**Kick-off: remote-controlled tracked flail mower, 800 mm cut**

Contractors who mow orchards, solar parks and road banks need a machine for places where a tractor tips or a person should not walk. We will build a radio-controlled tracked flail mower for them, 150 a year.

**Work**
- Cutting width 800 mm, in grass up to a metre high.
- Cutting height set by radio, from 25 mm or lower to 180 mm or higher.
- Crosses roots and branches 50 mm high without the operator lifting the head.
- Climbs and descends slopes of 30 degrees, and travels at 4 km/h on the flat.
- Mean ground pressure at most 20 kPa.
- At least 45 minutes of full-load cutting between stops. There is no mains supply on site, and a stop may last ten minutes.
- Radio control over 100 m in open view.

**Size**
- At most 1.10 m wide, for gates and tree rows.
- At most 950 mm high, to pass under solar panels.
- At most 1.75 m long and 380 kg, for a small trailer.

**Loads and surroundings**
- The front will lean on stems and posts. It must take 500 N there, pushing rearward.
- Wet grass, showers, dust and chaff.

**Safety**
- The cutter stands still within 5 s of being disengaged.
- An emergency stop on the machine, or a lost radio signal, stops both travel and cutter.
- Drives and running gear guarded to ISO 13857.

**Service**
- Blades are changed in the field with hand tools, with the cutter left in the machine.

Drive type, structure, processes and suppliers are open. Please come back with a layout, the numbers behind it, and a plain statement of any target that you cannot meet or cannot yet prove.

## Design

**What a 30-degree bank asks of the tracks**

I plan for a machine of 341 kg. On 30 degrees its weight pulls downhill with 341 × 9.81 × 0.5 = 1,670 N. A ten-tooth sprocket on a 60 mm track pitch moves 600 mm a turn, an effective radius of 95.5 mm. The slope therefore takes 80 N m at each sprocket, and rolling resistance of about 9% adds 12. I need 92 N m continuously, and more for short pulls.

The other governing loads are the cutter's power, the head's weight on its lift, and the head falling back after it has ridden over a root.

**Petrol for the blades, electricity for the tracks**

I choose a 459 cc petrol engine of 11.8 kW for the cutter. A battery would have to hold 11.8 kW × 0.75 h / 0.9 = 9.8 kWh. At 140 Wh/kg that is 70 kg, too heavy to swap by hand, and it could not be recharged in ten minutes on a site without mains.

For the tracks, hydraulic motors would give the torque, but with a dead engine the machine would stay on the bank. Electric drive still brings it down. Two 12 V, 20 Ah batteries hold 480 Wh, or 22 minutes at 1.3 kW before high-rate losses. A 1.5 kW generator on the engine roughly covers both motors at rated load, and the batteries make up the rest.

**One cradle for head and engine**

The head must rise by 180 mm while a belt drives it. If the engine stood in the chassis and only the head swung, the distance from crankshaft to cross shaft would change from 411 to 359 mm, far too much for a plain belt.

Hinging the head about the cross shaft keeps the belt length, but the rotor hangs only 330 mm from that shaft. The head would then turn by 44 degrees and its hood would open forward.

So head, cross shaft, generator and engine share one cradle, which rocks in the chassis 666 mm behind the rotor. It turns only 15.6 degrees, and no belt changes length. The lift carries the engine too, but the crankshaft lies just 64 mm ahead of the pivot.

The cradle has 8 mm S355 rails and 50 × 50 × 5 cross tubes. It turns on bronze bushes over steel sleeves.

**Lifting, floating and falling back**

A 6 kN self-locking actuator pushes the cradle's tail down. Its arm is shortest at the lowest cut: 135 mm, or 810 N m. I estimate the load there at 4.3 kN, to be weighed on the first machine.

The actuator's lower pin runs in a 20 mm slot, which lets the rotor rise by about 20 × 666/145 = 92 mm from a cutting height of 60 mm. The head then falls back onto the actuator, so the slot sits in a lever held by a die spring. Fitted 60 mm short of its free length, the spring holds 73 × 60 = 4.4 kN, only 2% above the estimated load. Weighing must show whether it stands firm under the head; if not, its preload must rise. After its further 40 mm stroke the spring reaches 7.3 kN. The lever's arms have then shifted, and the actuator would see 8 kN or slightly more, which is its static limit.

**Getting power round the hood**

The engine's shaft ends inside the hood's width, so one belt cannot reach the rotor. Two XPB belts run to a cross shaft above the hood's rear edge, and a ten-rib belt runs down the right side. The pulleys give 3,600 × 112/120 × 118/125 = 3,172 rpm, or 50 m/s at a tip radius of 150 mm.

A blade brake clutch sits on the cross shaft. The engine's 31 N m becomes 33 there, and the clutch holds 60. A hand lever engages it by cable. If the cable breaks, the rotor is braked.

The rotor is an 88.9 × 5 tube with 16 pairs of blades in eight rows, ordered so that their forces and moments cancel. The pairs stand 49.5 mm apart and sweep 15 × 49.5 + 58 = 800.5 mm; at 47 mm they would miss 37 mm of the cut. A blade of about 0.1 kg pulls with 0.1 × 0.115 × 332² = 1.3 kN, so each pair hangs on an M12 bolt between two 6 mm lugs. The blades are hardened 42CrMo4 with both edges ground, so a worn pair can be turned round.

**Track drives and wheels**

| At each sprocket | N m |
|---|---|
| Needed on 30 degrees | 92 |
| Motor 4.1 N m × 30 × 0.76 | 94 |
| Peak, for seconds | 150 |

A 30:1 worm does not lock surely, so each motor has a 5 N m spring brake. The slope needs 80/30 = 2.7 N m there, even without friction.

A flange bearing on the chassis wall takes the track's pull. With 3 kN of track tension and 1.6 kN of drive, 60 mm outside the bearing, the 30 mm C45 shaft sees 276 N m, or 104 MPa. Its step to 25 mm, beside the keyway, sees 147 N m, or 96 MPa, before notch and torque are counted; the fatigue strength there is still to be worked out.

Rollers and idlers are twin wheels that straddle the track's guide horns with 2 mm to spare on each side. A fork and an M16 bolt set the idler.

**Processes for 150 machines**

- **Sheet:** laser and press brake. The chassis tub is one 4 mm S355 fold, 570 mm wide, which leaves 6 mm to each track. Tabs and slots locate the hood in its side plates.
- **Wheels:** sand-cast iron with 2 degrees of draft, then turned from both sides.
- **Rotor:** welded first. Its journals are then ground, because welding pulls them out of line, and the whole is balanced.
- **Pulleys:** turned aluminium, hard anodised.
- **Bought:** engine, motors, reducers, clutch, generator, actuator, belts, tracks, bearings and most electrics.

**Wiring across a moving joint**

The electrics sit in a box behind the engine, with a fan and a filtered inlet. Leads from the box to the cradle leave through glands and hang in loops near the pivot, where they move least. The clutch cable is clipped along the right wall. The plugs of batteries, motors and lift pass one slot in the shelf, so it lifts off the batteries.

**Assembly and blade changes**

The welded chassis takes drives, wheels and actuator. The head and cradle are built up complete with engine and belts, then slid in from the front and bolted at the pivots. Electrics, lid, prop bar, cage and front bar follow.

Each track goes on with its sprocket drawn off the shaft for slack. The sprocket is then pushed home.

A screwed cover on the hood gives access to most of the blade bolts. Their heads face the middle, so each draws out with the rotor in place. The two outer pairs at each end lie at or beyond the edge of the opening and have to be reached from below. The rotor itself drops through slots in the side plates.

The lift alone must not hold the head over someone's hands. A 20 mm steel bar therefore goes through both chassis walls, 5 mm below the raised cradle's rails. The head's 580 N m press on it with 580/0.355 = 1.6 kN. With 34 mm from wall to rail, the bar sees 28 N m, or 35 MPa. Two thumb screws in its ends keep it from sliding out, and hold it on the left ledge when it is not in use.

**Check against the brief**

- **Cutting width 800 mm:** met. The blades sweep 800.5 mm, in a head that is 838 mm between its plates.
- **Cutting height:** met, 20 to 200 mm.
- **Metre-high grass:** to be tested.
- **50 mm roots:** missed until buffer and lift are stronger. The float is enough, but the hardest landing may load the actuator to its static limit and shorten the die spring by a third, more than heavy die springs are usually rated for. To be tested. The buffer needs a spring rated for 100 mm of travel and the lift a stronger actuator, both still to be sized.
- **30-degree slope:** missed until the machine itself refuses a steep descent with a raised head. The torque is not shown to be enough: 94 against 92 N m leaves 2% on an estimated rolling resistance. A pull test must prove it, or the motors must grow. The tracks need a grip of 0.58 on wet grass. The engine's maker must confirm its oil supply at 30 degrees, plus up to 12 from the raised cradle. With the head raised I estimate forward tipping at about 34 degrees, so steep banks are descended head down and the driver limits braking. To be tested. A tilt sensor and a switch on the lift must halt any descent with a raised head before the bank gets steep; the angle set must allow for brakes closing at once, and is still to be worked out.
- **4 km/h:** met, 4,200/30 rpm × 0.6 m = 84 m/min, or 5.0 km/h.
- **Ground pressure:** met, 3,345 N / (2 × 150 × 669 mm²) = 16.7 kPa.
- **45 minutes:** 6 L × 0.74 / (11.8 kW × 0.35 kg/kWh) = 65 minutes. To be tested, together with a refill inside the ten-minute stop that lets the engine cool first.
- **Radio range:** to be tested. The aerial stands outside the steel box.
- **Width and height:** met, 1,018 and 833 mm.
- **Length:** met, 1,552 mm with the head at its lowest.
- **Mass:** not shown yet. The planned 341 kg leaves 39 kg for the changes that this list asks for. To be weighed.
- **500 N at the front:** met. The 25 × 2 bar sees at most 500 × 882/4 = 110 N m, or 143 MPa in S235.
- **Cutter stop in 5 s:** about 3 s by estimate, from a 10 N m brake. To be tested.
- **Emergency stop and lost signal:** missed at the cutter. The track brakes close and the ignition is cut, but the clutch stays engaged, so the cutter runs down with the engine. That time is to be tested. A magnet link in the clutch cable must let go with the stop circuit, so that the rotor brake acts; its hold is still to be matched to the cable's pull.
- **ISO 13857:** missed. Vents 15 mm wide would let a finger through to the belts. The side guard's are therefore 6 mm slots, 16 mm from the pulleys, where 10 mm is asked for, and the main guard's are at most 8 mm wide and over 50 mm from the engine pulley, where 20 mm is asked for. But the side guard's notch for the tensioner still lets a finger through, the main guard is open underneath, with a 26 mm gap to the chassis wall, and the sprockets and idlers are open. The notch needs a cover that leaves the tensioner's stud free, the main guard a floor, the sprockets and idlers fixed covers, without trapping heat or mud. Their shapes are still to be worked out.
- **Weather:** the box sheds showers but is not watertight. To be tested, as is chaff on the engine's cooling grille and hot silencer.
- **Blade change:** to be tested. Every bolt draws out with the rotor in place, but the outer pairs are awkward to reach. The prop bar must be in place under the raised cradle before anyone reaches under it.

The model that follows has none of the changes that this list still asks for. All hold up its release, and the slope torque and the die spring's preload must be rechecked with the mass they add.

design.py (build123d, millimetres) builds the pieces and their assembly, and ends with product, the parts list, where each made piece names the folder of its shop programs. Its other words: bodies: what moves as one, the first standing still; joins: how the copies of a body hold; joints: a tree, each at 0 in the pose drawn; stops: copies that meet at the end of a range; loops: pins that close a linkage; couples: gears, screws, belts and cables; cables: drawn only; order: each copy with the way it comes from, and how far; show: about six seconds of the product at work; yearly: how many are made in a year; spec: the ratings, loads, sizes and flows of such a product; drives: what moves each axis; tools: tool points with their payload. Part 1 of 5:

FILE: design.py
"""Remote-controlled tracked flail mower, 800 mm cut, petrol hybrid. x runs rearward from the tub's front edge, +y is the machine's right."""
import functools
import math

from build123d import *


SIDES = (-1, 1)  # left, right
BEND_R = {2: 2, 3: 4, 4: 5, 6: 8}  # inside radius by thickness
CLEAR = {3: 3.4, 4: 4.5, 5: 5.5, 6: 6.6, 8: 9, 10: 11, 12: 13, 16: 17, 20: 21}  # clearance holes
PITCH = {3: 0.5, 4: 0.7, 5: 0.8, 6: 1, 8: 1.25, 10: 1.5, 12: 1.75, 20: 2.5}  # coarse threads
M12_BORE = 12.2  # of bushes on M12 bolts
WELD_NUT = {6: (11, 5, 8), 8: (14, 6.5, 10.5)}  # DIN 929: flats, height, hole for the pilot
WASHER_M8 = (16, 8.4, 1.6, 0)  # ISO 7089: outside, bore, thickness, no chamfer
WASHER_M10, WASHER_M12 = (20, 10.5, 2, 0), (24, 13, 2.5, 0)
CLINCH_NUT = {3: (6.3, 1.5, 4.2), 6: (11, 4, 8.7)}  # body, height, hole
LOW = (Align.CENTER, Align.CENTER, Align.MIN)

# Tub and rear box
TUB_T, TUB_L, TUB_Y, TUB_Z = 4, 940, 285, 141
TUB_IN, FLOOR_Z = TUB_Y - TUB_T, TUB_Z + TUB_T
LEDGE_Z, LEDGE_Y = 393, 369
BOX_X, BOX_Z = 725, 485
WALL_HOLES = [(68, 366), (140, 366), (213, 366), (140, 278), (213, 278)]
CLIP_X, CLIP_Z, CLIP_T, CLIP_RISE = (477, 517), 316, 1.5, 14  # the clutch cable's clips on the right wall
PORT_X, METER_X, STOP_X, PANEL_Z = 767, 809, 852, 448
PORT_D, METER_D, STOP_D = 19.2, 28.2, 22.3  # GX19 socket, round meter, 22 mm stop button
FAN_AT, FAN_PITCH = (884, 440), 50  # 60 mm fan
ISOLATOR_AT = (170, 440)  # y, z
GLANDS = [(-122, 338), (122, 338), (235, 425), (-52, 346)]  # y, z
GLAND_D, GLAND_H, GLAND_THREAD = 32, 35, 15
KNOB_Y, KNOB_Z, TRAY_TAB_T, TRAY_PLAY = 206, 471, 6, 0.5
NAME_W, NAME_H, NAME_Z = 330, 75, 290
NAME_SCREWS = [(y, NAME_Z + z) for y in (-155, 0, 155) for z in (-29, 29)]
TAIL_LUG_Y = (-135, -95, 95, 135)
TRAY_X0, TRAY_X1, TRAY_Z, GASKET_T = BOX_X - 2, TUB_L + 2, BOX_Z + 2, 3  # the tray squeezes its gasket by a third
FILTER_AT, FILTER = (-94, 438), (140, 60, 10)  # y, z; behind the air inlet
ROOF = [(TRAY_X0, 554), (823, 563), (TRAY_X1, 537)]  # the lid's underside
LID_Y, LID_LIP, LID_OPEN = 288, 16, 105
HINGE_AT, HINGE_Y = (TRAY_X0 - 7, 535), 183
LATCH_Y, LATCH_Z, CATCH_Z, LATCH_SCREWS, CATCH_SCREWS = 170, 500, 528, (-4, 10), (-13, 13)
HANDLE_X, HANDLE_W, HANDLE_H = 905, 96, 32

# Running gear
TRACK_Y, TRACK_W, TRACK_LINKS, BAND_T, TREAD_H = 366, 150, 35, 16, 17
ROLLER_R, IDLER_R, SPROCKET_R = 60, 88, 87.5  # where the track's inner face lies
ROLLER_Z, IDLER_Z = TREAD_H + BAND_T + ROLLER_R, TREAD_H + BAND_T + IDLER_R
ROLLER_X = [318 + 250 * k for k in range(3)]
IDLER_X, SPROCKET_X, SPROCKET_Z = 149, 850, 243
SPROCKET_TEETH, SPROCKET_T, SPROCKET_TIP = 10, 12, 100
BAR_R, BAR_IN = 12, 4  # the track's drive bars, and their axis above its inner face
WHEEL_W, WHEEL_GAP, WHEEL_WALL, WHEEL_HUB_R, WHEEL_BORE = 88, 48, 8, 33, 40
WHEEL_DRAFT = 2
BEARING_ID, BEARING_OD, BEARING_W = 20, 47, 14  # 6204
BEARING_SEAT = BEARING_OD - 0.015  # M7, tight: the load runs round the outer ring
SEAT_DEPTHS = (BEARING_W, BEARING_W + 0.5)  # the outer seat is the deeper, so that the spacer alone sets the bearings apart
SPACER_OD, SPACER_ID, SHIM_T = 28, 20.5, 1  # each axle is shimmed to its bent and coated channel, from 0.2 to 2
BEAM_W, BEAM_X0, BEAM_X1, BEAM_Z0, BEAM_Z1 = 146, 97, 884, 61, 162
BEAM_Y, BEAM_OUT = TUB_Y + BEAM_W / 2, TUB_Y + BEAM_W
GUSSETS_X, FORK_T, FORK_X, ADJUSTER_X, ADJUSTER_Z = (300, 560, 744), 6, 457, 519, 192
BRIDGE_T, FORK_RIB_L = 10, 85  # bridge and adjuster lug bear over 10 kN of push; the tracks are set to 3
ROLLER_IN, ROLLER_OUT = TRACK_Y - WHEEL_W / 2 - TUB_Y - TUB_T, BEAM_OUT - TUB_T - SHIM_T - TRACK_Y - WHEEL_W / 2
WHEEL_SPACER, IDLER_IN, IDLER_OUT = WHEEL_W - 2 * BEARING_W, ROLLER_IN - FORK_T - SHIM_T, ROLLER_OUT - FORK_T - SHIM_T

# Track drives: size 63 worm reducer, 110 mm brushless motor
WORM_RATIO, WORM_Z, REDUCER_Y, REDUCER_HUB, MOTOR_X = 30, 63, 211, 112, SPROCKET_X - 95
MOTOR_A, MOTOR_BOLTS, MOTOR_L, MOTOR_D = 110, 92, 150, 100
COLLAR_A, COLLAR_T = 132, 10  # foam collars close the bulkhead's windows round the motors
SHAFT_Y0, SHAFT_Y1, HUB_Y0, HUB_Y1 = 158, REDUCER_Y + REDUCER_HUB / 2, 334, TRACK_Y + SPROCKET_T / 2
SHAFT_D, SEAT_D, HUB_D, SPIGOT_D = 30, 25, 50, 40
SHAFT_PLAY, KEY_W, KEY_H, KEY_SINK, KEY_RISE = 0.02, 8, 7, 4, 3.3  # ISO 773 key, 8 x 7
LONG_KEY, SHORT_KEY = 40, 32
WASHER_T, WASHER_D = 4, 36
UCF_A, UCF_E, UCF_G, UCF_HUB, UCF_RING = 108, 83, 14, 31, (2, 40)  # UCF206 flange bearing

# Head; its sizes run from the rotor's axis
ROTOR_X, ROTOR_Z, CUT_Y, PLATE_T = -286, 210, 419, 5
PLATE_Y = CUT_Y + PLATE_T
HOOD_T, HOOD = 3, [(186, -40), (186, 115), (121, 180), (-49, 180), (-134, 118), (-177, 54), (-177, 18)]
HOOD_TOP, HOOD_BACK = HOOD[2][1], HOOD[0][0]
HOOD_TABS = [((4, HOOD_TOP - HOOD_T / 2), 0), ((HOOD_BACK - HOOD_T / 2, 78), 90), ((HOOD_BACK - HOOD_T / 2, -22), 90), ((HOOD[-1][0] + HOOD_T / 2, 34), 90)]
TAB_L, SLOT_W = 18, 46
LIP_W, LIP_H, LIP_AT = 40, 30, (-197, 33)
REAR_BEAM, REAR_BEAM_AT = 40, (206, 87)
COVER_X0, COVER_X1, COVER_Y, COVER_H, COVER_FLANGE = -43, 115, 325, 20, 20
COVER_SCREWS = [(x, y) for x in (COVER_X0 + 7, COVER_X1 - 7) for y in (-310, 0, 310)]
SKID_AT, SKID_R, SKID_T, SKID_W, SKID_Y, SKID_ARC, SKID_TAIL = (24, 90), 260, 6, 70, 434, (189, 283), (108, 22)
SKID_BOLTS, SKID_BOLT_R, SKID_TAB_W = (213.5, 238.5, 298), 218, 30  # angles and radius about the skid's centre
SKID_HOLE, SKID_FLAT = (193, 18), 12  # angle and y; the flat before the tail
BAR_D, BAR_LEAN, SOCKET_AT, SOCKET_D, SOCKET_WALL, SOCKET_L = 25, 34, (-131, 138), 33.7, 4, 80
BAR_Y, BAR_TOP, BAR_FOOT, BAR_BEND, BAR_RAILS, RAIL_D = PLATE_Y + SOCKET_D / 2, 238, -76, 50, (46, 143), 22
SOCKET_SCREWS = (-22, -66)

# Rotor
ROTOR_D, ROTOR_WALL, ROTOR_Y, STUB_D, STUB_SEAT, STUB_Y0 = 88.9, 5, 393, 40, 36, 295
CAP_D, CAP_T, CAP_L, CAP_SPIGOT, CAP_BORE = 84, 10, 16, ROTOR_D - 2 * ROTOR_WALL - 0.4, STUB_SEAT + 0.1
WEB_Y, WEB_T, PLUG_WELD = 301, 6, 8  # each stub lies in its cap and in a web, which is plug-welded through the tube
JOURNAL_D, JOURNAL_STOCK, IDLE_PLAY = SHAFT_D - 0.01, 0.4, 3  # h6, ground on the welded rotor; only the drive end's shoulder meets its bearing
WEIGHT_R, WEIGHT_ARC, WEIGHT_T = (21, 41), 90, 6
FLAIL_ROWS = (0, 3, 6, 2, 7, 4, 1, 5, 2, 6, 4, 7, 5, 1, 3, 0)  # of eight, from left to right: the flails' forces and their moments cancel
FLAILS, FLAIL_PITCH, ROW_ANGLE, PIN_R = len(FLAIL_ROWS), 49.5, 45, 75  # the end flails pass the bearings' bolt heads by 8
LUG_T, LUG_GAP, BUSH_D = 6, 9, 18  # each pair of lugs is welded on with a bush bolted between them
BLADE_T, BLADE_SHANK, BLADE_LEG, BLADE_ANGLE, BLADE_W, BLADE_NECK, BLADE_BEND_R = 4, 38, 45, 35, 48, 34, 8
BEVEL_ANGLE, BEVEL_LAND = 30, 0.6

# Cradle and lift
PIVOT_X, PIVOT_Z, LIFT_RANGE = 380, 215, (-3.4, 12.2)  # 20 to 200 mm of cutting height
RAIL_Y, RAIL_T, DECK_Z, DECK_T, CROSS_TUBE, CROSS_TUBE_WALL, CROSS_TUBES_X = 245, 8, 290, 8, 50, 5, (150, 472)
RAIL_RAMP = [(ROTOR_X + REAR_BEAM_AT[0] + REAR_BEAM / 2, 310), (60, DECK_Z)]  # the rail's upper edge falls from the rear beam to the deck's level
ENGINE_SLIDE, NUT_BAR_W, NUT_BAR_T = (-18, 12), 24, 12  # forward to lay the belts on, back to tighten them
DOUBLER_T, BOSS_D, BOSS_L, PIVOT_D, PIVOT_BUSH_D, BUSH_FLANGE, SLEEVE_L = 6, 50, 34, 30, 36, 3, 40
SLEEVE_D, SLEEVE_BORE, CRADLE_PLAY = PIVOT_D - 0.2, 20.25, 1.5  # room for two welded frames to be out of line
BOSS_Y1 = TUB_IN - DOUBLER_T - CRADLE_PLAY - BUSH_FLANGE
PROP_D, PROP_L, PROP_HOLE, PROP_AT, PROP_PARK = 20, 624, 300, (25, 259), (360, 305)  # the bar goes through the tub's walls under the raised rails, and is parked on the left ledge
TOP_PIN, TAIL_PIN, FLOAT, EYE_W, EYE_GAP, EYE_T, PIN_L = (698, 402), (560, 215), 20, 29.8, 9, 8, 30
ACTUATOR_L = math.dist(TOP_PIN, TAIL_PIN)
ACTUATOR_ANGLE = math.degrees(math.atan2(TOP_PIN[1] - TAIL_PIN[1], TOP_PIN[0] - TAIL_PIN[0]))
CANOPY_Z, CANOPY_Y, CANOPY_L, CANOPY_LEG, BRACE_Z, CANOPY_BOLT = 422, 90, 55, 150, 326, (690, -35)
# The tail lever rocks against a spring that is preloaded to 4.4 kN: it stands firm under the head's weight, 3.8 to 4.3 kN, and gives when the head falls back from its float
ROCKER_AT, BUFFER_AT, ROCKER_LUG_T, BUFFER_PIN_L = (514, 272), (520, 200), 5, 20
SPRING_D, SPRING_BORE, SPRING_FREE, SPRING_L, BUFFER_STROKE = 50, 25, 305, 245, 40  # die spring ISO 10243, 73 N/mm
ABUTMENT_X, ABUTMENT_T, BUFFER_SEAT_T, GUIDE_D, BUFFER_ROD_L = CROSS_TUBES_X[0] + CROSS_TUBE / 2, 12, 8, 22, 390
CLEVIS_A, CLEVIS_L, CLEVIS_THREAD = 20, 40, 15  # DIN 71752 G 10 x 20: square, pin to end, depth of thread

# Engine, belts and cross shaft
CRANK_X, CRANK_Z, CROSS_X, CROSS_Z, GENERATOR_X, GENERATOR_Z = 316, DECK_Z + 133, -80, 468, 5, 377
CROSS = (CROSS_X - ROTOR_X, CROSS_Z - ROTOR_Z)
CYLINDER_LEAN, FEET_X, FEET_Y, FOOT_T = 18, (-105, 105), (-62, 45), 14
ENGINE_FEET = [(x, y) for x in FEET_X for y in FEET_Y]
BELT_B, BELT_A = (16.3, 13, 3.5), (13, 8, 3.3)  # ISO 4184 XPB and AX: top width, height, pitch line below the top
RIBS, RIB_PITCH, RIB_ANGLE, RIB_CORD, RIB_BACK, RIB_DEEP, RIB_FLOOR = 10, 3.56, 40, 1.5, 2.5, 2.3, 0.7  # ISO 9982 PK; cords, back and ribs are measured from the pulley's rim
RIB_MOUTH = 3.2  # of a groove; its tips and floor are flat
GROOVE_ANGLE = 34  # ISO 4183 for small pulleys; the belts are drawn with it all round and without their cogs
CRANK_PD, CHARGE_PD, GENERATOR_PD, CLUTCH_PD, CROSS_PD, ROTOR_PD = 112, 106, 72, 120, 118, 125
CHARGE_Y, MAIN_BELTS_Y, SIDE_BELT_Y = 122, (160, 179), 491
CRANK_PULLEY_Y0, CRANK_PULLEY_Y1, SIDE_PULLEY_Y0, SIDE_RIM_Y0, SIDE_PULLEY_Y1, BORE_LEAD = 108, 191, PLATE_Y + UCF_RING[1], 469, 516, 0.8
CROSS_Y0, CROSS_Y1, CLUTCH_Y0, CLUTCH_ANCHOR = 152, SIDE_PULLEY_Y1 - 2, 140, -75
CROSS_SHOULDERS = (RAIL_Y + RAIL_T, SIDE_PULLEY_Y0 + 2)  # the end bolts draw the hubs against these, 2 clear of the bearings
SIDE_KEY_Y, CLUTCH_KEY_Y = 491, 185
BRACKET_T, TUBE_D, TUBE_Y0, TUBE_FLANGE_T = RAIL_T, 40, 296, 6
TUBE_L, MAIN_GUARD_Y = CUT_Y - TUBE_FLANGE_T - TUBE_Y0, RAIL_Y + RAIL_T
SIDE_L, SIDE_ANGLE = math.hypot(*CROSS), math.degrees(math.atan2(CROSS[1], CROSS[0]))
TENSIONER_R, TENSIONER_AT, ARM_PIVOT, ARM_T = 38, (165, -33), (262, -72), 15  # along and across the side belts
STUD_AT, STUD_Y, STUD_L, STUD_LUG_T, HEEL_X = (236, 102), PLATE_Y + 12, 100, 12, 180
SIDE_GUARD_R, SIDE_GUARD_Y, GUARD_T = 88, 534, 2
SIDE_GUARD_TABS = [(300, -1), (125, -1), (88, 1)]
MAIN_GUARD = [(480, -100), (480, -16), (434, 30), (36, 88), (-36, 88), (-88, 36), (-88, -36), (-58, -66)]  # from the cross shaft
MAIN_GUARD_BOLTS = [(78, -58), (315, -48), (315, -20)]  # above the tub's wall
RIM_RELIEF, RELIEF_Y, GUARD_SHIFT = (75, 286), 156, 21  # along its top the rim is cut back, so that a shift frees it from the silencer
CHARGE_GUARD, CHEEK_Y, CHARGE_RIM_Y = [(-59, -57), (-59, 19), (-15, 55), (233, 129)], 106, 148  # from the generator
CHARGE_LUGS, CHARGE_LUG_H = [(ROTOR_X + REAR_BEAM_AT[0], ROTOR_Z + REAR_BEAM_AT[1] + REAR_BEAM / 2), (CROSS_TUBES_X[0], DECK_Z - DECK_T)], 22
GENERATOR_Y0, GENERATOR_FOOT, GENERATOR_EAR, GENERATOR_LUGS_Y = -122, (0, -80), (0, 79), (-63, 43)
GENERATOR_SWING = (11, 8)  # degrees toward the engine and away: it follows all 12 of the engine's slide with 3 to spare
SHROUD_R, SHROUD_L, SHROUD_SCREWS = 63, 125, [(-30, -34), (38, -34)]

# Cage
HOOP_D, HOOP_Y, HOOP_X, HOOP_HALF, HOOP_KINK, HOOP_TOP, HOOP_LEAN, HOOP_R, CAGE_TUBES_X = 30, 352, 352, 248, 167, 425, 8.5, 70, 135
TUBE_WALL, PLUG_D, PLUG_L = 2, 25.6, 20

# Controls and electrics
LEVER_AT, LEVER_Y, LEVER_L, LEVER_D, LEVER_HUB_D, LEVER_SWING = (765, 415), 308, 200, 12, 40, 45
CABLE_UP, CABLE_Y, CABLE_STOP_T = 33, LEVER_Y + 11, 4  # the clutch cable's swivel stands this far up the lever
SWITCH_AT, SWITCH_Y, SWITCH_L = (LEVER_AT[0], 458), LEVER_Y - LEVER_D / 2 - 2, 45  # it senses the upright lever
DISC_SPRING = (25, 12.2, 1.5, 1.7)  # DIN 2093 A 25: outside, bore, thickness, and height as fitted; 2.05 free
LEVER_NECK_D, LEVER_PLAY, FRICTION_T = 17, 1, 5  # the hub's neck passes freely through the box's wall to the bolt's head, so the disc spring presses only on the friction washer
LEVER_BOX_X1, LEVER_BOX_Y, LEVER_BOX_Z, THROTTLE_AT, THROTTLE_Y = 850, 335, 475, (826, 436), 362
CASE_AT, CASE_L, CASE_W, CASE_H, CASE_FOOT, CASE_CAP = (395, 320), 100, 60, 218, 6, 3
BEACON_AT, AERIAL_AT = (505, 385), (545, 312)
BATTERY, BATTERY_X, STRAP_Y, STRAP_DROP, POLE_X, BATTERY_Z = (181, 77, 167), 832, 102, 36, 72, FLOOR_Z + 3
BATTERY_PLAY, STRIP_T, PAD_T, STRAP_W = 2, 3, 10, 50  # foam strips take up the play
STRAP_Z = BATTERY_Z + BATTERY[2] + 0.7 * PAD_T  # the strap squeezes its foam pad by 30%
STRAP_SPACER = (14, 9, STRAP_Z - STRAP_DROP - FLOOR_Z)  # outside, bore, length
SHELF_Z, SHELF_T, SHELF_Y, SHELF_EARS_Y, SHELF_SCREW_Z = 378, 4, (-200, 240), (-177, 110), 430
SHELF_LUGS, SHELF_LUG_T = [(TUB_L - TUB_T - 10, s * 140) for s in SIDES], 8
DRIVER_AT, DRIVER_SCREWS = (832, -132), [(x, y) for x in (-78, 78) for y in (-45, 45)]
BOARD_AT, BOARD_L, BOARD_W, BOARD_T, BOARD_RISE = (800, 0), 110, 100, 1.6, 8
BOARD_HOLES = [(x * (BOARD_L / 2 - 5), y * (BOARD_W / 2 - 5)) for x in SIDES for y in SIDES]
BOARD_SOCKETS = {"coil": (-38, 42), "engine": (-21, 41), "clutch": (-7, 42), "lift": (6, 41), "beacon": (20, 42), "fan": (28, 42), "receiver": (37, 42), "supply": (45.5, 21),
                 "charge": (-36, -41), "driver": (-21, -42), "meter": (9, -42), "stop": (30, -42)}
SUPPLY_PEGS, SUPPLY_PEG_D = [(s * 6.17, -3) for s in SIDES], 3  # Molex Mega-Fit header
RECEIVER_AT, CONTACTOR_AT, FUSE_AT, CHARGE_FUSE_AT, CONTROL_FUSE_AT, UNIT_SCREWS = (810, 195), (820, 92), (895, 110), (895, 195), (762, 92), 32
PLUG_AT, PLUG_W, PLUG_H, PLUG_HALF, PLUG_SCREWS = (910, 5), 37, 16, 41, [(s * 9.5, 18) for s in SIDES]  # battery connector
DRIVER_STUDS, DRIVER_SOCKETS = [(x, 43) for x in range(-56, 57, 16)], [(-60, y) for y in (20, 0, -20)]
LEAD_WAY, LEAD_SLOT = (838, -65), (176, 22)  # in the shelf; the plugs of batteries, motors and lift pass it
HEX = {4: (7, 2.8, 3.2, 5), 5: (8, 3.5, 4.7, 6.8), 6: (10, 4, 5.2, 7.8), 8: (13, 5.3, 6.8, 9.2), 10: (16, 6.4, 8.4, 11.4), 12: (18, 7.5, 10.8, 14.4), 16: (24, 10, 14.8, 19.6), 20: (30, 12.5, 18, 24)}  # flats, head, nut, lock nut


# ---------------------------------------------------------------- sketches and places
def polar(r, angle, centre=(0, 0)):
    return (centre[0] + r * math.cos(math.radians(angle)), centre[1] + r * math.sin(math.radians(angle)))


def along_side(s, n):
    """A point of the head, s along the side belts from the rotor and n across them."""
    return polar(n, SIDE_ANGLE + 90, polar(s, SIDE_ANGLE))


def square(pitch, centre=(0, 0)):
    return [(centre[0] + a * pitch / 2, centre[1] + b * pitch / 2) for a in SIDES for b in SIDES]


def outline(*corners):
    """A polygon; a third number rounds that corner."""
    points = [c[:2] for c in corners]
    if sum(a[0] * b[1] - a[1] * b[0] for a, b in zip(points, points[1:] + points[:1])) < 0:
        points.reverse()
    with BuildSketch(mode=Mode.PRIVATE) as shape:
        Polygon(*points, align=None)
        for corner in corners:
            if len(corner) == 3:
                fillet(shape.vertices().sort_by_distance((*corner[:2], 0))[0], corner[2])
    return shape.sketch


def folded(points, t, r=None):
    """The section of a sheet that is bent along points, with its thickness to their left."""
    r = r or BEND_R[t]
    ways = [(Vector(b) - Vector(a)).normalized() for a, b in zip(points, points[1:])]
    near, far = [], []
    for point, a, b in zip(points, ways[:1] + ways, ways + ways[-1:]):
        turn = a.cross(b).Z
        other = Vector(point) + Vector(0, 0, 1).cross(a + b) * (t / (1 + a.dot(b)))
        radii = [(), ()] if abs(turn) < 1e-6 else [(r + t,), (r,)] if turn > 0 else [(r,), (r + t,)]
        near.append((*point, *radii[0]))
        far.append((other.X, other.Y, *radii[1]))
    return outline(*near, *far[::-1])


def holes(points, d):
    with Locations(*points):
        Circle(d / 2, mode=Mode.SUBTRACT)


def block(x0, x1, y0, y1, z0, z1, r=0):
    """A box between these faces, with its edges rounded by r."""
    with BuildPart(mode=Mode.PRIVATE) as box:
        with Locations(((x0 + x1) / 2, (y0 + y1) / 2, (z0 + z1) / 2)):
            Box(abs(x1 - x0), abs(y1 - y0), abs(z1 - z0))
        if r:
            fillet(box.edges(), r)
    return box.part


def barrel(d, y0, y1, at=(0, 0), mode=Mode.ADD):
    """A cylinder along y."""
    with Locations((at[0], (y0 + y1) / 2, at[1])):
        Cylinder(d / 2, abs(y1 - y0), rotation=(90, 0, 0), mode=mode)


def post(d, z0, z1, at=(0, 0), mode=Mode.ADD):
    """A cylinder along z."""
    with Locations((*at, (z0 + z1) / 2)):
        Cylinder(d / 2, abs(z1 - z0), mode=mode)


def side_plane(y):
    """Sketches in x and z at this y; they extrude toward -y."""
    return Plane.XZ.offset(-y)


def keyed_bore(d):
    with BuildSketch(mode=Mode.PRIVATE) as bore:
        Circle(d / 2)
        with Locations(((d / 2 + KEY_RISE) / 2, 0)):
            Rectangle(d / 2 + KEY_RISE, KEY_W)
    return bore.sketch


def keyway(d, z, length):
    """Sinks a keyway into the +x side of a shaft along z."""
    with Locations(Location((d / 2 - KEY_SINK, 0, z), (0, 90, 0))):
        add(extrude(key_outline(length), amount=KEY_H, mode=Mode.PRIVATE), mode=Mode.SUBTRACT)


def key_outline(length):
    with BuildSketch(mode=Mode.PRIVATE) as key:
        SlotOverall(length, KEY_W)
    return key.sketch


def lap(wheels):
    """The edges of a loop laid anticlockwise round (x, y, r); a negative r bends it back."""
    normals = []
    for a, b in zip(wheels, wheels[1:] + wheels[:1]):
        normals.append(math.degrees(math.atan2(b[1] - a[1], b[0] - a[0]) - math.acos((a[2] - b[2]) / math.dist(a[:2], b[:2]))))
    edges = []
    for k, (wheel, normal) in enumerate(zip(wheels, normals)):
        ahead = wheels[(k + 1) % len(wheels)]
        wrap = (normal - normals[k - 1]) % 360 - (360 if wheel[2] < 0 else 0)
        edges.append(Edge.make_three_point_arc(*(polar(wheel[2], normal - wrap * f, wheel) for f in (1, 0.5, 0))))
        edges.append(Edge.make_line(polar(wheel[2], normal, wheel), polar(ahead[2], normal, ahead)))
    return edges


def flower(centre, petals, r0, r1, d0, d1, turn=0):
    """Cuts a ring of drop-shaped vents."""
    side = math.degrees(math.acos((d0 - d1) / 2 / (r1 - r0)))
    with BuildSketch(mode=Mode.PRIVATE) as petal:
        with Locations((r0, 0)):
            Circle(d0 / 2)
        with Locations((r1, 0)):
            Circle(d1 / 2)
        add(outline(polar(d0 / 2, -side, (r0, 0)), polar(d1 / 2, -side, (r1, 0)), polar(d1 / 2, side, (r1, 0)), polar(d0 / 2, side, (r0, 0))))
    with Locations(centre):
        with PolarLocations(0, petals, turn):
            add(petal.sketch, mode=Mode.SUBTRACT)


def outward(s, x, y, z):
    """A place on side s whose z points away from the machine's middle."""
    return Location((x, s * y, z), (-90 * s, 0, 0))


def inward(s, x, y, z):
    return Location((x, s * y, z), (90 * s, 0, 0))


def rearward(x, y, z):
    return Location((x, y, z), (0, 90, 0))


def forward(x, y, z):
    return Location((x, y, z), (0, -90, 0))


def downward(x, y, z):
    return Location((x, y, z), (180, 0, 0))


# ---------------------------------------------------------------- chassis
def make_tub():
    with BuildPart() as tub:
        with BuildSketch(Plane.YZ):
            add(folded([(-TUB_Y, BOX_Z), (-TUB_Y, TUB_Z), (TUB_Y, TUB_Z), (TUB_Y, BOX_Z)], TUB_T))
        extrude(amount=TUB_L)
        with BuildSketch(Plane.XZ):
            add(outline((0, LEDGE_Z), (BOX_X, LEDGE_Z), (BOX_X, BOX_Z), (0, BOX_Z)))
            with Locations(*WALL_HOLES):
                Circle(CLEAR[8] / 2)
            with Locations((PIVOT_X, PIVOT_Z)):
                Circle(10.15)
            with Locations((SPROCKET_X, SPROCKET_Z)):
                Circle(23)
            with Locations(*square(UCF_E, (SPROCKET_X, SPROCKET_Z))):
                Circle(CLEAR[10] / 2)
        extrude(amount=TUB_Y, both=True, mode=Mode.SUBTRACT)
        for x, d in ((PORT_X, PORT_D), (METER_X, METER_D), (STOP_X, STOP_D)):
            barrel(d, -TUB_Y, 0, (x, PANEL_Z), Mode.SUBTRACT)
        barrel(CLEAR[12], 0, TUB_Y, LEVER_AT, Mode.SUBTRACT)
        barrel(CLEAR[20], -TUB_Y, TUB_Y, PROP_AT, Mode.SUBTRACT)
        barrel(12.5, 0, TUB_Y, SWITCH_AT, Mode.SUBTRACT)
        for x in CLIP_X:
            barrel(CLEAR[8], 0, TUB_Y, (x, CLIP_Z), Mode.SUBTRACT)
        with BuildSketch(side_plane(TUB_Y)):  # fan grille
            for r in (9, 17, 25):
                for turn in (0, 90, 180, 270):
                    with Locations(FAN_AT):
                        SlotArc(Edge.make_circle(r, start_angle=turn - 45 + 240 / r, end_angle=turn + 45 - 240 / r), 4.2)
            with Locations(*square(FAN_PITCH, FAN_AT)):
                Circle(CLEAR[4] / 2)
        extrude(amount=TUB_T, mode=Mode.SUBTRACT)
        with BuildSketch(Plane.XY.offset(TUB_Z)):  # drains, and holes for the battery strap
            with Locations(*[(x, y) for x in (250, 650) for y in (-150, 150)]):
                Circle(15)
            with Locations(*[(900, s * 125) for s in SIDES]):
                Circle(7.5)
            with Locations(*[(BATTERY_X, s * STRAP_Y) for s in SIDES]):
                Circle(CLEAR[8] / 2)
        extrude(amount=TUB_T, mode=Mode.SUBTRACT)
    return tub.part


def box_wall():
    with BuildSketch(mode=Mode.PRIVATE) as wall:
        add(outline((-TUB_IN, FLOOR_Z, 6), (TUB_IN, FLOOR_Z, 6), (TUB_IN, BOX_Z), (-TUB_IN, BOX_Z)))
        holes([(s * KNOB_Y, KNOB_Z) for s in SIDES], CLEAR[6])
    return wall.sketch


def make_bulkhead():
    with BuildPart() as wall:
        with BuildSketch(Plane.YZ):
            add(box_wall())
            with Locations(*[(s * REDUCER_Y, SPROCKET_Z + WORM_Z) for s in SIDES]):
                RectangleRounded(MOTOR_A + 4, MOTOR_A + 4, 6, mode=Mode.SUBTRACT)
            with Locations((-100, 446)):  # air inlet
                with GridLocations(10, 10, 14, 4):
                    Circle(2.6, mode=Mode.SUBTRACT)
            with Locations((-135, 416)):
                with GridLocations(10, 10, 7, 2):
                    Circle(2.6, mode=Mode.SUBTRACT)
            holes([(y, SHELF_SCREW_Z) for y in SHELF_EARS_Y], CLEAR[6])
            holes(GLANDS, GLAND_D + 0.3)
            holes([ISOLATOR_AT], STOP_D)
        extrude(amount=TUB_T)
    return wall.part


def make_rear_wall():
    with BuildPart() as wall:
        with BuildSketch(Plane.YZ):
            add(box_wall())
            holes(NAME_SCREWS, 4)
        extrude(amount=TUB_T)
    return wall.part


def make_name_plate():
    with BuildPart() as plate:
        with BuildSketch(Plane.YZ):
            with Locations((0, NAME_Z)):
                RectangleRounded(NAME_W, NAME_H, 4)
            holes(NAME_SCREWS, CLEAR[4])
        extrude(amount=2)
    return plate.part


def ledge_outline():
    with BuildSketch(mode=Mode.PRIVATE) as ledge:
        add(outline((0, TUB_Y), (0, TUB_Y + 8), (75, LEDGE_Y, 20), (TUB_L, LEDGE_Y, 45), (TUB_L, TUB_Y)))
        holes([(HOOP_X + s * HOOP_HALF, HOOP_Y) for s in SIDES], CLEAR[10])
    return ledge.sketch


def make_left_ledge():
    with BuildPart() as ledge:
        with BuildSketch():
            add(ledge_outline())
            holes([(PROP_PARK[0] + s * PROP_HOLE, PROP_PARK[1]) for s in SIDES], CLEAR[6])
        extrude(amount=TUB_T)
        mirror(about=Plane.XZ, mode=Mode.REPLACE)
    return ledge.part


def make_right_ledge():
    with BuildPart() as ledge:
        with BuildSketch():
            add(ledge_outline())
            add(outline((BEACON_AT[0] - 50, LEDGE_Y - 1), (BEACON_AT[0] + 50, LEDGE_Y - 1), (BEACON_AT[0] + 50, BEACON_AT[1] + 50, 45), (BEACON_AT[0] - 50, BEACON_AT[1] + 50, 45)))
            holes([(BEACON_AT[0] + s * 30, BEACON_AT[1]) for s in SIDES] + [(CASE_AT[0] + s * 30, CASE_AT[1]) for s in SIDES], CLEAR[6])
        extrude(amount=TUB_T)
    return ledge.part


def make_tail_lug():
    with BuildPart() as lug:
        with BuildSketch(Plane.XZ):
            add(outline((-70, 0), (0, 0), (0, -48, 20), (-44, -48, 20)))
            holes([(-22, -26)], 18)
        extrude(amount=4, both=True)
    return lug.part


def make_track_beam():
    half = BEAM_W / 2
    with BuildPart() as beam:
        with BuildSketch(Plane.YZ.offset(BEAM_X0)):
            add(folded([(half, BEAM_Z0), (half, BEAM_Z1), (-half, BEAM_Z1), (-half, BEAM_Z0)], TUB_T))
        extrude(amount=BEAM_X1 - BEAM_X0)
        with BuildSketch(Plane.XZ):
            add(outline((BEAM_X1 - 62, BEAM_Z0), (BEAM_X1, BEAM_Z0), (BEAM_X1, BEAM_Z1 - 14)))
            with Locations(*[(x, ROLLER_Z) for x in ROLLER_X]):
                Circle(10.15)
            with Locations((BEAM_X0, IDLER_Z)):
                SlotOverall(200, 20.4)
        extrude(amount=half, both=True, mode=Mode.SUBTRACT)
        with BuildSketch(Plane.XY.offset(BEAM_Z1 - TUB_T)):  # windows for idler, fork and sprocket
            with Locations((BEAM_X0, 0)):
                RectangleRounded(380, 110, 10)
            with Locations((FORK_X + 2, 0)):
                RectangleRounded(66, 44, 4)
            with Locations((FORK_X - 70, 0)):
                SlotOverall(100, FORK_T + 4)
            with Locations((BEAM_X1, 0)):
                RectangleRounded(250, 110, 10)
        extrude(amount=TUB_T, mode=Mode.SUBTRACT)
    return beam.part


def make_beam_gusset():
    with BuildPart() as gusset:
        with BuildSketch(Plane.YZ):
            add(outline((0, 0), (52, 0), (52, 8), (12, 62), (0, 62)))
        extrude(amount=3, both=True)
    return gusset.part


def make_adjuster_lug():
    with BuildPart() as lug:
        with BuildSketch(Plane.YZ):
            add(outline((-28, BEAM_Z1 - ADJUSTER_Z), (28, BEAM_Z1 - ADJUSTER_Z), (18, 20, 12), (-18, 20, 12)))
            holes([(0, 0)], CLEAR[16])
        extrude(amount=BRIDGE_T)
    return lug.part


FORK_HALF, FORK_Z0, FORK_Z1 = BEAM_W / 2 - TUB_T - SHIM_T, IDLER_Z - 22, BEAM_Z1 - 10


def make_fork_arm():
    tip, root, waist = IDLER_X - 26, FORK_X - BRIDGE_T, IDLER_Z - 10
    with BuildPart() as arm:  # it passes over the front roller's spacers
        with BuildSketch(Plane.XZ):
            add(outline((tip, FORK_Z0, 8), (IDLER_X + 60, FORK_Z0), (IDLER_X + 75, waist), (root - 55, waist), (root - 40, FORK_Z0), (root, FORK_Z0), (root, FORK_Z1), (tip, FORK_Z1, 8)))
            holes([(IDLER_X, IDLER_Z)], 20.3)
        extrude(amount=FORK_T / 2, both=True)
    return arm.part


def make_fork_bridge():
    with BuildPart() as bridge:
        with BuildSketch(Plane.YZ.offset(FORK_X - BRIDGE_T)):
            half = [(FORK_HALF, FORK_Z0), (FORK_HALF, FORK_Z1), (19, FORK_Z1, 3), (19, ADJUSTER_Z + 20, 12)]
            add(outline(*half, *[(-corner[0], *corner[1:]) for corner in half[::-1]]))
            holes([(0, ADJUSTER_Z)], CLEAR[16])
        extrude(amount=BRIDGE_T)
    return bridge.part


def make_fork_rib():
    with BuildPart() as rib:  # it stiffens the bridge's tongue, and runs in the beam's slot
        with BuildSketch(Plane.XZ):
            add(outline((0, FORK_Z0 + 6), (0, ADJUSTER_Z - 16), (-FORK_RIB_L, BEAM_Z1 + 2, 3), (-FORK_RIB_L, FORK_Z1, 3), (-12, FORK_Z0 + 6)))
        extrude(amount=FORK_T / 2, both=True)
    return rib.part


def make_pivot_doubler():
    with BuildPart() as doubler:
        with BuildSketch():
            Circle(48)
            holes([(0, 0)], 20.3)
        extrude(amount=DOUBLER_T)
    return doubler.part


def make_lift_canopy():
    with BuildPart() as canopy:  # its legs lead the actuator's push into the braces behind the bulkhead
        with BuildSketch(Plane.YZ):
            add(folded([(CANOPY_Y, -CANOPY_LEG), (CANOPY_Y, 0), (-CANOPY_Y, 0), (-CANOPY_Y, -CANOPY_LEG)], TUB_T))
        extrude(amount=-CANOPY_L)
        with BuildSketch(Plane.XZ):
            add(outline((-CANOPY_L, -110), (-CANOPY_L, -CANOPY_LEG), (-24, -CANOPY_LEG)))
        extrude(amount=CANOPY_Y, both=True, mode=Mode.SUBTRACT)
        post(CLEAR[10], -TUB_T, 0, (CANOPY_BOLT[0] - BOX_X, CANOPY_BOLT[1]), Mode.SUBTRACT)
    return canopy.part


def make_bulkhead_brace():
    length, height = TUB_L - BOX_X - 2 * TUB_T, BRACE_Z - FLOOR_Z
    with BuildPart() as brace:
        with BuildSketch(Plane.XZ):
            add(outline((8, 0), (length - 8, 0), (length - 8, 20), (16, height), (0, height), (0, 8)))
        extrude(amount=TUB_T / 2, both=True)
    return brace.part


def make_shelf_lug():
    with BuildPart() as lug:
        with BuildSketch():
            add(outline((-12, -15, 6), (10, -15), (10, 15), (-12, 15, 6)))
            holes([(0, 0)], 6)
        extrude(amount=-SHELF_LUG_T)
    return lug.part


def make_lift_tab():
    edge, back, top = polar(13, ACTUATOR_ANGLE + 180), BOX_X - TOP_PIN[0], CANOPY_Z - TUB_T - TOP_PIN[1]
    slope = math.tan(math.radians(ACTUATOR_ANGLE))
    with BuildPart() as tab:
        with BuildSketch(Plane.XZ):
            add(outline((back, top), (-14, top), (-14, edge[1] + (14 + edge[0]) / slope, 10), (back, edge[1] - (back - edge[0]) / slope)))
            holes([(0, 0)], 10.3)
        extrude(amount=EYE_T / 2, both=True)
    return tab.part


# ---------------------------------------------------------------- wheels and track drive
def wheel_section(r, stock=0):
    """Half a twin wheel in r and z; stock is left on the treads and the hub's ends."""
    gap, web, face = WHEEL_GAP / 2, WHEEL_GAP / 2 + WHEEL_WALL, WHEEL_W / 2
    draft = (face - web) * math.tan(math.radians(WHEEL_DRAFT))
    half = [(WHEEL_HUB_R, gap, 4), (r + stock, gap), (r + stock, face + stock), (r - WHEEL_WALL + draft, face + stock), (r - WHEEL_WALL, web, 4), (WHEEL_HUB_R, web, 4), (WHEEL_HUB_R - draft, face + stock), (0, face + stock)]
    return outline(*half, *[(c[0], -c[1], *c[2:]) for c in half[::-1]])


def make_wheel(r):
    with BuildPart() as wheel:
        with BuildSketch(Plane.XZ):
            add(wheel_section(r))
            Rectangle(WHEEL_BORE, WHEEL_W, mode=Mode.SUBTRACT)
            for s, depth in zip(SIDES, SEAT_DEPTHS):  # bearing seats with their lead-in
                seat, end = BEARING_SEAT / 2, s * WHEEL_W / 2
                add(outline((0, end), (seat + 0.6, end), (seat, end - s * 0.6), (seat, end - s * depth), (0, end - s * depth)), mode=Mode.SUBTRACT)
        revolve(axis=Axis.Z)
    return wheel.part


def make_roller():
    return make_wheel(ROLLER_R)


def make_idler():
    return make_wheel(IDLER_R)


def make_sleeve(od, bore, length, lead=0.4):
    with BuildPart() as sleeve:
        with BuildSketch():
            Circle(od / 2)
            holes([(0, 0)], bore)
        extrude(amount=length)
        if lead:
            chamfer(sleeve.edges().filter_by(GeomType.CIRCLE).group_by(SortBy.RADIUS)[-1], lead)
    return sleeve.part


def make_wheel_spacer():
    return make_sleeve(SPACER_OD, SPACER_ID, WHEEL_SPACER)


def make_inner_roller_spacer():
    return make_sleeve(SPACER_OD, SPACER_ID, ROLLER_IN)


def make_outer_roller_spacer():
    return make_sleeve(SPACER_OD, SPACER_ID, ROLLER_OUT)


def make_inner_idler_spacer():
    return make_sleeve(SPACER_OD, SPACER_ID, IDLER_IN)


def make_outer_idler_spacer():
    return make_sleeve(SPACER_OD, SPACER_ID, IDLER_OUT)


def track_wheels(out):
    return [(SPROCKET_X, SPROCKET_Z, SPROCKET_R + out), (IDLER_X, IDLER_Z, IDLER_R + out), (ROLLER_X[-1], ROLLER_Z, ROLLER_R + out)]


def track_places(phase):
    """One place a link, on the track's inner face: x along the track, z outward."""
    edges = lap(track_wheels(BAND_T / 2))
    pitch, places = sum(e.length for e in edges) / TRACK_LINKS, []
    for k in range(TRACK_LINKS):
        run = (k + phase) * pitch
        for edge in edges:
            if run <= edge.length:
                break
            run -= edge.length
        point, way = edge @ (run / edge.length), edge % (run / edge.length)
        out = Vector(way.Y, 0, -way.X)
        places.append(Plane(Vector(point.X, 0, point.Y) - out * (BAND_T / 2), x_dir=(way.X, 0, way.Y), z_dir=out).location)
    return places


SPROCKET_TURN = math.degrees(math.atan2((lap(track_wheels(0))[0] @ 0).Y - SPROCKET_Z, (lap(track_wheels(0))[0] @ 0).X - SPROCKET_X))  # a gap takes the first drive bar


def make_track():
    edge = TRACK_W / 2
    with BuildPart(mode=Mode.PRIVATE) as tread:
        with BuildSketch(Plane.XY.offset(BAND_T - 5)):
            Polygon((-22, 12), (22, 12), (17, 42), (17, edge - 0.5), (-17, edge - 0.5), (-17, 42), align=None)
        with BuildSketch(Plane.XY.offset(BAND_T + TREAD_H)):
            Polygon((-14, 21), (14, 21), (6, 42), (8, edge - 11), (-8, edge - 11), (-6, 42), align=None)
        loft(ruled=True)
        with Locations(*[(x, 44, BAND_T + TREAD_H) for x in (-2.4, 2.4)]):  # sipes
            Box(1.6, 60, 4, mode=Mode.SUBTRACT)
    with BuildPart(mode=Mode.PRIVATE) as core:  # a drive bar with its two guide horns
        barrel(2 * BAR_R, -12, 12, (0, BAR_IN - 0.1))
        for s in SIDES:
            with BuildSketch(side_plane(s * 15.5)):
                add(outline((-13, 3), (-5, -24), (5, -24), (13, 3)))
            extrude(amount=6.5, both=True)
    with BuildPart() as track:
        with BuildSketch(Plane.XZ):
            add(Face(Wire(lap(track_wheels(BAND_T)))))
            add(Face(Wire(lap(track_wheels(0)))), mode=Mode.SUBTRACT)
        extrude(amount=edge, both=True)
        with Locations(*track_places(0.5)):
            add(block(-21, 21, -10, 10, -8, BAND_T + 1), mode=Mode.SUBTRACT)
        with Locations(*track_places(0)):
            add(core.part)
        with Locations(*track_places(0.25), *[place * Rot(0, 0, 180) for place in track_places(0.75)]):
            add(tread.part)
        split(bisect_by=Plane.XY)
    return track.part


def make_sprocket():
    seat = SPROCKET_R + BAR_IN
    with BuildPart() as sprocket:
        with BuildSketch():
            Circle(SPROCKET_TIP)
            with PolarLocations(seat, SPROCKET_TEETH):
                Circle(BAR_R + 0.2, mode=Mode.SUBTRACT)
                add(outline(polar(BAR_R + 0.2, -125), polar(30, -35, polar(BAR_R + 0.2, -125)), polar(30, 35, polar(BAR_R + 0.2, 125)), polar(BAR_R + 0.2, 125)), mode=Mode.SUBTRACT)
            with PolarLocations(0, SPROCKET_TEETH // 2, 18):
                add(outline((40, -10, 6), (68, -24, 8), (68, 24, 8), (40, 10, 6)), mode=Mode.SUBTRACT)
            holes([(0, 0)], SPIGOT_D + 0.3)
        extrude(amount=SPROCKET_T)
    return sprocket.part


def make_sprocket_hub():
    length = HUB_Y1 - HUB_Y0
    with BuildPart() as hub:
        post(HUB_D, 0, length - SPROCKET_T)
        post(SPIGOT_D, 0, length)
        chamfer(hub.edges().group_by(Axis.Z)[-1], 0.5)
        extrude(keyed_bore(SEAT_D), amount=length, mode=Mode.SUBTRACT)
    return hub.part


DRIVE_KEYS = [(SHAFT_Y1 - 35 - SHAFT_Y0, LONG_KEY), ((HUB_Y0 + HUB_Y1) / 2 - 0.5 - SHAFT_Y0, SHORT_KEY)]  # middle and length
END_THREAD, END_HOLE = 24, 30  # in the shafts' ends


def end_hole(z, way, d=8):
    post(d, z, z + way * END_THREAD, mode=Mode.SUBTRACT)
    post(d - PITCH[d], z, z + way * END_HOLE, mode=Mode.SUBTRACT)


def shaft_steps(steps):
    """Revolves (diameter, z up to which it runs) from z = 0, with a lead-in at both ends."""
    points, z = [(0, 0), (steps[0][0] / 2 - 1, 0)], 1
    for d, end in steps:
        points += [(d / 2, z), (d / 2, end)]
        z = end
    points[-1:] = [(d / 2, z - 1), (d / 2 - 1, z), (0, z)]
    revolve(Plane.XZ * outline(*points), axis=Axis.Z)


DRIVE_SHAFT = [(SEAT_D - SHAFT_PLAY, SHAFT_Y1 - SHAFT_Y0), (SHAFT_D - SHAFT_PLAY, HUB_Y0 - SHAFT_Y0), (SEAT_D - SHAFT_PLAY, HUB_Y1 - 1 - SHAFT_Y0)]


def make_drive_shaft():
    with BuildPart() as shaft:
        shaft_steps(DRIVE_SHAFT)
        end_hole(0, 1)
        end_hole(DRIVE_SHAFT[-1][1], -1, 12)
        for z, length in DRIVE_KEYS:
            keyway(SEAT_D, z, length)
    return shaft.part

def make_motor_collar():
    with BuildPart() as collar:  # one half, drawn a little into the motor
        with BuildSketch(Plane.YZ):
            add(outline((-COLLAR_A / 2, 0), (COLLAR_A / 2, 0), (COLLAR_A / 2, COLLAR_A / 2, 8), (-COLLAR_A / 2, COLLAR_A / 2, 8)))
            holes([(0, 0)], MOTOR_D - 2)
        extrude(amount=-COLLAR_T)
    return collar.part


def make_end_washer():
    return make_sleeve(WASHER_D, CLEAR[8], WASHER_T, 0)


def make_sprocket_washer():
    return make_sleeve(WASHER_D, CLEAR[12], WASHER_T, 0)


# ---------------------------------------------------------------- head
def plate_outline(rear):
    """A side plate, with these corners at its upper rear."""
    with BuildSketch(mode=Mode.PRIVATE) as plate:
        with BuildLine():
            Polyline((-188, -8), (-218, 16), (-220, 50), (-185, 51))
            RadiusArc((-185, 51), (17, 199), 217)
            Polyline((17, 199), *rear, (229, 92), (229, 64), (195, 64), (196, -41), (148, -79))
            RadiusArc((148, -79), (SLOT_W / 2, -141), 400)
            Line((SLOT_W / 2, -141), (-SLOT_W / 2, -143))
            RadiusArc((-SLOT_W / 2, -143), (-103, -109), 200)
            Polyline((-103, -109), (-172, -43), (-188, -8))
        make_face()
        with Locations((0, -100)):  # the rotor drops out through this slot
            SlotCenterToCenter(200, SLOT_W, 90, mode=Mode.SUBTRACT)
        holes(square(UCF_E), CLEAR[10])
        holes([polar(SKID_BOLT_R, a, SKID_AT) for a in SKID_BOLTS], CLEAR[12])
        for at, turn in HOOD_TABS:
            with Locations(at):
                Rectangle(TAB_L + 0.6, HOOD_T + 0.6, turn, mode=Mode.SUBTRACT)
        with Locations((REAR_BEAM_AT[0], REAR_BEAM_AT[1] + REAR_BEAM / 2 - 1)):  # the rear beam is plug-welded here
            Rectangle(TAB_L, HOOD_T + 0.6, mode=Mode.SUBTRACT)
    return plate.sketch


def make_left_side_plate():
    with BuildPart() as plate:
        with BuildSketch(Plane.XZ):
            add(plate_outline([(138, 199), (197, 163), (240, 163), (243, 103)]))
            fillet(vertices().sort_by_distance((138, 199, 0))[0], 30)
        extrude(amount=PLATE_T / 2, both=True)
    return plate.part


SIDE_GUARD_BOLTS = [along_side(s, n * (SIDE_GUARD_R + 20)) for s, n in SIDE_GUARD_TABS]


def make_right_side_plate():
    x, z = CROSS
    with BuildPart() as plate:  # its ear carries the cross shaft's outer bearing
        with BuildSketch(Plane.XZ):
            add(plate_outline([(100, 199), (118, 240), (x - 56, 246), (x - 56, z + 56), (x + 56, z + 56), (x + 56, z - 56), (290, 178), (290, 150), (252, 125), (252, 92)]))
            for corner in ((118, 240), (x - 56, z + 56), (x + 56, z + 56), (290, 178), (290, 150)):
                fillet(vertices().sort_by_distance((*corner, 0))[0], 12)
            holes([CROSS], 36)
            holes(square(UCF_E, CROSS), CLEAR[10])
            holes(SIDE_GUARD_BOLTS, WELD_NUT[8][2])
            holes([along_side(*ARM_PIVOT)], 12.3)
        extrude(amount=PLATE_T / 2, both=True)
    return plate.part


def make_hood():
    with BuildPart() as hood:
        with BuildSketch(Plane.XZ):
            add(folded(HOOD, HOOD_T))
        extrude(amount=CUT_Y, both=True)
        with BuildSketch(Plane.XZ):
            for at, turn in HOOD_TABS:
                with Locations(at):
                    Rectangle(TAB_L, HOOD_T, turn)
        extrude(amount=PLATE_Y - 0.5, both=True)
        with BuildSketch(Plane.XY.offset(HOOD_TOP)):
            with Locations(((COVER_X0 + COVER_X1) / 2, 0)):  # the opening to the flail bolts
                RectangleRounded(100, 2 * COVER_Y - 40, 15)
            with Locations(*COVER_SCREWS):
                Circle(WELD_NUT[6][2] / 2)
        extrude(amount=-HOOD_T, mode=Mode.SUBTRACT)
    return hood.part


def make_hood_cover():
    x0, x1, top = COVER_X0 + COVER_FLANGE, COVER_X1 - COVER_FLANGE, COVER_H - 2
    with BuildPart() as cover:
        with BuildSketch(Plane.XZ):
            add(folded([(COVER_X0, 0), (x0, 0), (x0, top), (x1, top), (x1, 0), (COVER_X1, 0)], 2))
        extrude(amount=COVER_Y, both=True)
        for at in COVER_SCREWS:
            post(CLEAR[6], 0, 2, at, Mode.SUBTRACT)
    return cover.part


def make_hood_cover_end():
    x0, x1 = COVER_X0 + COVER_FLANGE - 2, COVER_X1 - COVER_FLANGE + 2
    with BuildPart() as end:
        with BuildSketch(Plane.XZ):
            add(outline((x0, 0), (x1, 0), (x1, COVER_H, 4), (x0, COVER_H, 4)))
        extrude(amount=1, both=True)
    return end.part


def make_box_tube(w, h, wall, half):
    with BuildPart() as tube:
        with BuildSketch(Plane.XZ):
            RectangleRounded(w, h, 2 * wall)
            RectangleRounded(w - 2 * wall, h - 2 * wall, wall, mode=Mode.SUBTRACT)
        extrude(amount=half, both=True)
    return tube.part


def make_front_lip():
    return make_box_tube(LIP_W, LIP_H, 2, CUT_Y)


def make_rear_beam():
    return make_box_tube(REAR_BEAM, REAR_BEAM, 3, CUT_Y)


def make_slot_plate():
    with BuildPart() as plate:
        with BuildSketch(Plane.XZ):
            add(outline((-62, 56, 8), (-62, -126, 6), (-24, -142), (24, -140), (62, -128, 6), (62, 56, 8)))
            with Locations((0, 50)):
                SlotCenterToCenter(100, STUB_D + 3, 90, mode=Mode.SUBTRACT)
            holes(square(UCF_E), CLEAR[10])
        extrude(amount=1.5, both=True)
    return plate.part


def make_skid():
    (a0, a1), (tail, kink) = SKID_ARC, SKID_TAIL
    end = polar(SKID_R, a1)
    corner = polar(SKID_FLAT, a1 + 90, end)
    with BuildPart() as skid:
        with BuildSketch(Plane.XZ):
            Circle(SKID_R)
            Circle(SKID_R - SKID_T, mode=Mode.SUBTRACT)
            add(outline((0, 0), *[polar(2 * SKID_R, a) for a in (a0, (a0 + a1) / 2, a1)]), mode=Mode.INTERSECT)
            add(folded([end, corner, polar(tail, a1 + 90 + kink, corner)], SKID_T))
        extrude(amount=SKID_W / 2, both=True)
        with Locations(Rot(0, 90 - SKID_HOLE[0], 0) * Pos(0, SKID_HOLE[1], SKID_R)):
            Cylinder(4, 3 * SKID_T, mode=Mode.SUBTRACT)
    return skid.part


def skid_tab(foot):
    half = SKID_TAB_W / 2
    with BuildPart() as tab:
        with BuildSketch():
            add(outline((-16, -half, 10), (foot, -half), (foot, half), (-16, half, 10)))
            holes([(0, 0)], CLEAR[12])
        extrude(amount=SKID_T)
    return tab.part


def make_skid_tab():
    return skid_tab(math.sqrt((SKID_R - SKID_T) ** 2 - (SKID_TAB_W / 2) ** 2) - SKID_BOLT_R)


TAIL_NORMAL = SKID_ARC[1] + SKID_TAIL[1]


def make_skid_tail_tab():
    kink = math.radians(SKID_TAIL[1])
    return skid_tab(SKID_R * math.cos(kink) + SKID_FLAT * math.sin(kink) - SKID_T - SKID_BOLT_R * math.cos(math.radians(TAIL_NORMAL - SKID_BOLTS[-1])))


def make_bar_socket():
    with BuildPart() as socket:
        post(SOCKET_D, -SOCKET_L, 0)
        post(SOCKET_D - 2 * SOCKET_WALL, -SOCKET_L, 0, mode=Mode.SUBTRACT)
        with Locations(*[rearward(0, 0, z) for z in SOCKET_SCREWS]):
            Cylinder(WELD_NUT[8][2] / 2, SOCKET_D, align=LOW, mode=Mode.SUBTRACT)
    return socket.part


def bent_tube(points, d, r):
    with BuildPart() as tube:
        with BuildLine() as path:
            FilletPolyline(*points, radius=r)
        with BuildSketch(Plane(points[0], z_dir=Vector(points[1]) - Vector(points[0]))):
            Circle(d / 2)
            Circle(d / 2 - TUBE_WALL, mode=Mode.SUBTRACT)
        sweep(path=path.line)
    return tube.part


BAR_PATH = [(0, -BAR_Y, BAR_FOOT), (0, -BAR_Y, BAR_TOP), (0, BAR_Y, BAR_TOP), (0, BAR_Y, BAR_FOOT)]


def make_push_bar():
    return bent_tube(BAR_PATH, BAR_D, BAR_BEND)


def coped_tube(d, mate, half):
    """A tube along x that fits between two upright tubes at x = -half and +half."""
    with BuildPart() as tube:
        with BuildSketch(Plane.YZ):
            Circle(d / 2)
            Circle(d / 2 - TUBE_WALL, mode=Mode.SUBTRACT)
        extrude(amount=half - mate / 4, both=True)
        for s in SIDES:
            post(mate + 0.1, -d, d, (s * half, 0), Mode.SUBTRACT)
    return tube.part


def make_push_rail():
    return coped_tube(RAIL_D, BAR_D, BAR_Y)


# ---------------------------------------------------------------- rotor
def make_rotor_tube():
    with BuildPart() as tube:
        post(ROTOR_D, -ROTOR_Y, ROTOR_Y)
        post(ROTOR_D - 2 * ROTOR_WALL, -ROTOR_Y, ROTOR_Y, mode=Mode.SUBTRACT)
        for s in SIDES:
            barrel(PLUG_WELD, -ROTOR_D, ROTOR_D, (0, s * WEB_Y), Mode.SUBTRACT)
    return tube.part


def make_rotor_cap():
    with BuildPart() as cap:
        post(CAP_D, 0, CAP_T)
        post(CAP_SPIGOT, 0, CAP_L)
        chamfer(cap.edges().group_by(Axis.Z)[-1], 0.5)
        post(CAP_BORE, 0, CAP_L, mode=Mode.SUBTRACT)
    return cap.part


def make_rotor_web():
    with BuildPart() as web:
        with BuildSketch():
            Circle(CAP_SPIGOT / 2)
            holes([(0, 0)], STUB_SEAT + 0.2)
        extrude(amount=WEB_T / 2, both=True)
    return web.part


def make_balance_weight():
    with BuildPart() as weight:  # two on each cap; opposite they cancel, and the balancer turns them toward the light side before they are welded
        with BuildSketch():
            Circle(WEIGHT_R[1])
            holes([(0, 0)], 2 * WEIGHT_R[0])
            add(outline((0, 0), *[polar(2 * WEIGHT_R[1], s * WEIGHT_ARC / 2) for s in SIDES]), mode=Mode.INTERSECT)
        extrude(amount=WEIGHT_T)
    return weight.part


STUB_STEP, STUB_SHOULDER = (STUB_SEAT, ROTOR_Y + CAP_T - STUB_Y0), PLATE_Y + UCF_RING[0] - STUB_Y0
IDLE_STUB = [STUB_STEP, (STUB_D, STUB_SHOULDER - IDLE_PLAY), (JOURNAL_D, PLATE_Y + UCF_RING[1] + 2 - STUB_Y0)]
DRIVE_STUB = [STUB_STEP, (STUB_D, STUB_SHOULDER), (JOURNAL_D, CROSS_Y1 - STUB_Y0)]


def make_idle_stub():
    with BuildPart() as stub:
        shaft_steps(IDLE_STUB)
    return stub.part


def make_drive_stub():
    with BuildPart() as stub:
        shaft_steps(DRIVE_STUB)
        end_hole(CROSS_Y1 - STUB_Y0, -1)
        keyway(SHAFT_D, SIDE_KEY_Y - STUB_Y0, LONG_KEY)
    return stub.part


def make_flail_lug():
    with BuildPart() as lug:
        with BuildSketch():
            add(outline((-45, -23), (0, -18), (0, 18), (-45, 23)))
            Circle(18)
            holes([(0, 0)], 12.3)
            holes([(-PIN_R, 0)], ROTOR_D + 0.1)
        extrude(amount=LUG_T / 2, both=True)
    return lug.part


def make_flail_bush():
    return make_sleeve(BUSH_D, M12_BORE, LUG_GAP)


def blade_blank():
    """A blade before its edges are ground: the cutting leg lies along x, the shank rises behind it."""
    shank = Location((0, 0, 0), (0, BLADE_ANGLE, 0)) * Pos(-BLADE_SHANK, 0, 0)
    neck = BLADE_NECK / 2
    with BuildPart() as blade:
        with BuildSketch(Plane.XZ):
            add(folded([polar(BLADE_SHANK, 180 - BLADE_ANGLE), (0, 0), (BLADE_LEG, 0)], BLADE_T, BLADE_BEND_R))
        extrude(amount=neck, both=True)
        with BuildSketch():
            add(outline((8, -neck), (16, -BLADE_W / 2), (BLADE_LEG, -BLADE_W / 2), (BLADE_LEG, BLADE_W / 2), (16, BLADE_W / 2), (8, neck)))
        extrude(amount=BLADE_T)
        with Locations(shank):
            Cylinder(neck, BLADE_T, align=LOW)
            Cylinder(BUSH_D / 2 + 0.25, BLADE_T, align=LOW, mode=Mode.SUBTRACT)
    return blade.part


def make_blade():
    run = (BLADE_T - BEVEL_LAND) / math.tan(math.radians(BEVEL_ANGLE))
    with BuildPart() as blade:  # both edges cut, so that a worn pair can be turned round
        add(blade_blank())
        with BuildSketch(Plane.YZ):
            for s in SIDES:
                add(outline((s * BLADE_W / 2, BEVEL_LAND), (s * BLADE_W / 2, BLADE_T), (s * (BLADE_W / 2 - run), BLADE_T)))
        extrude(amount=BLADE_LEG, mode=Mode.SUBTRACT)
    return blade.part
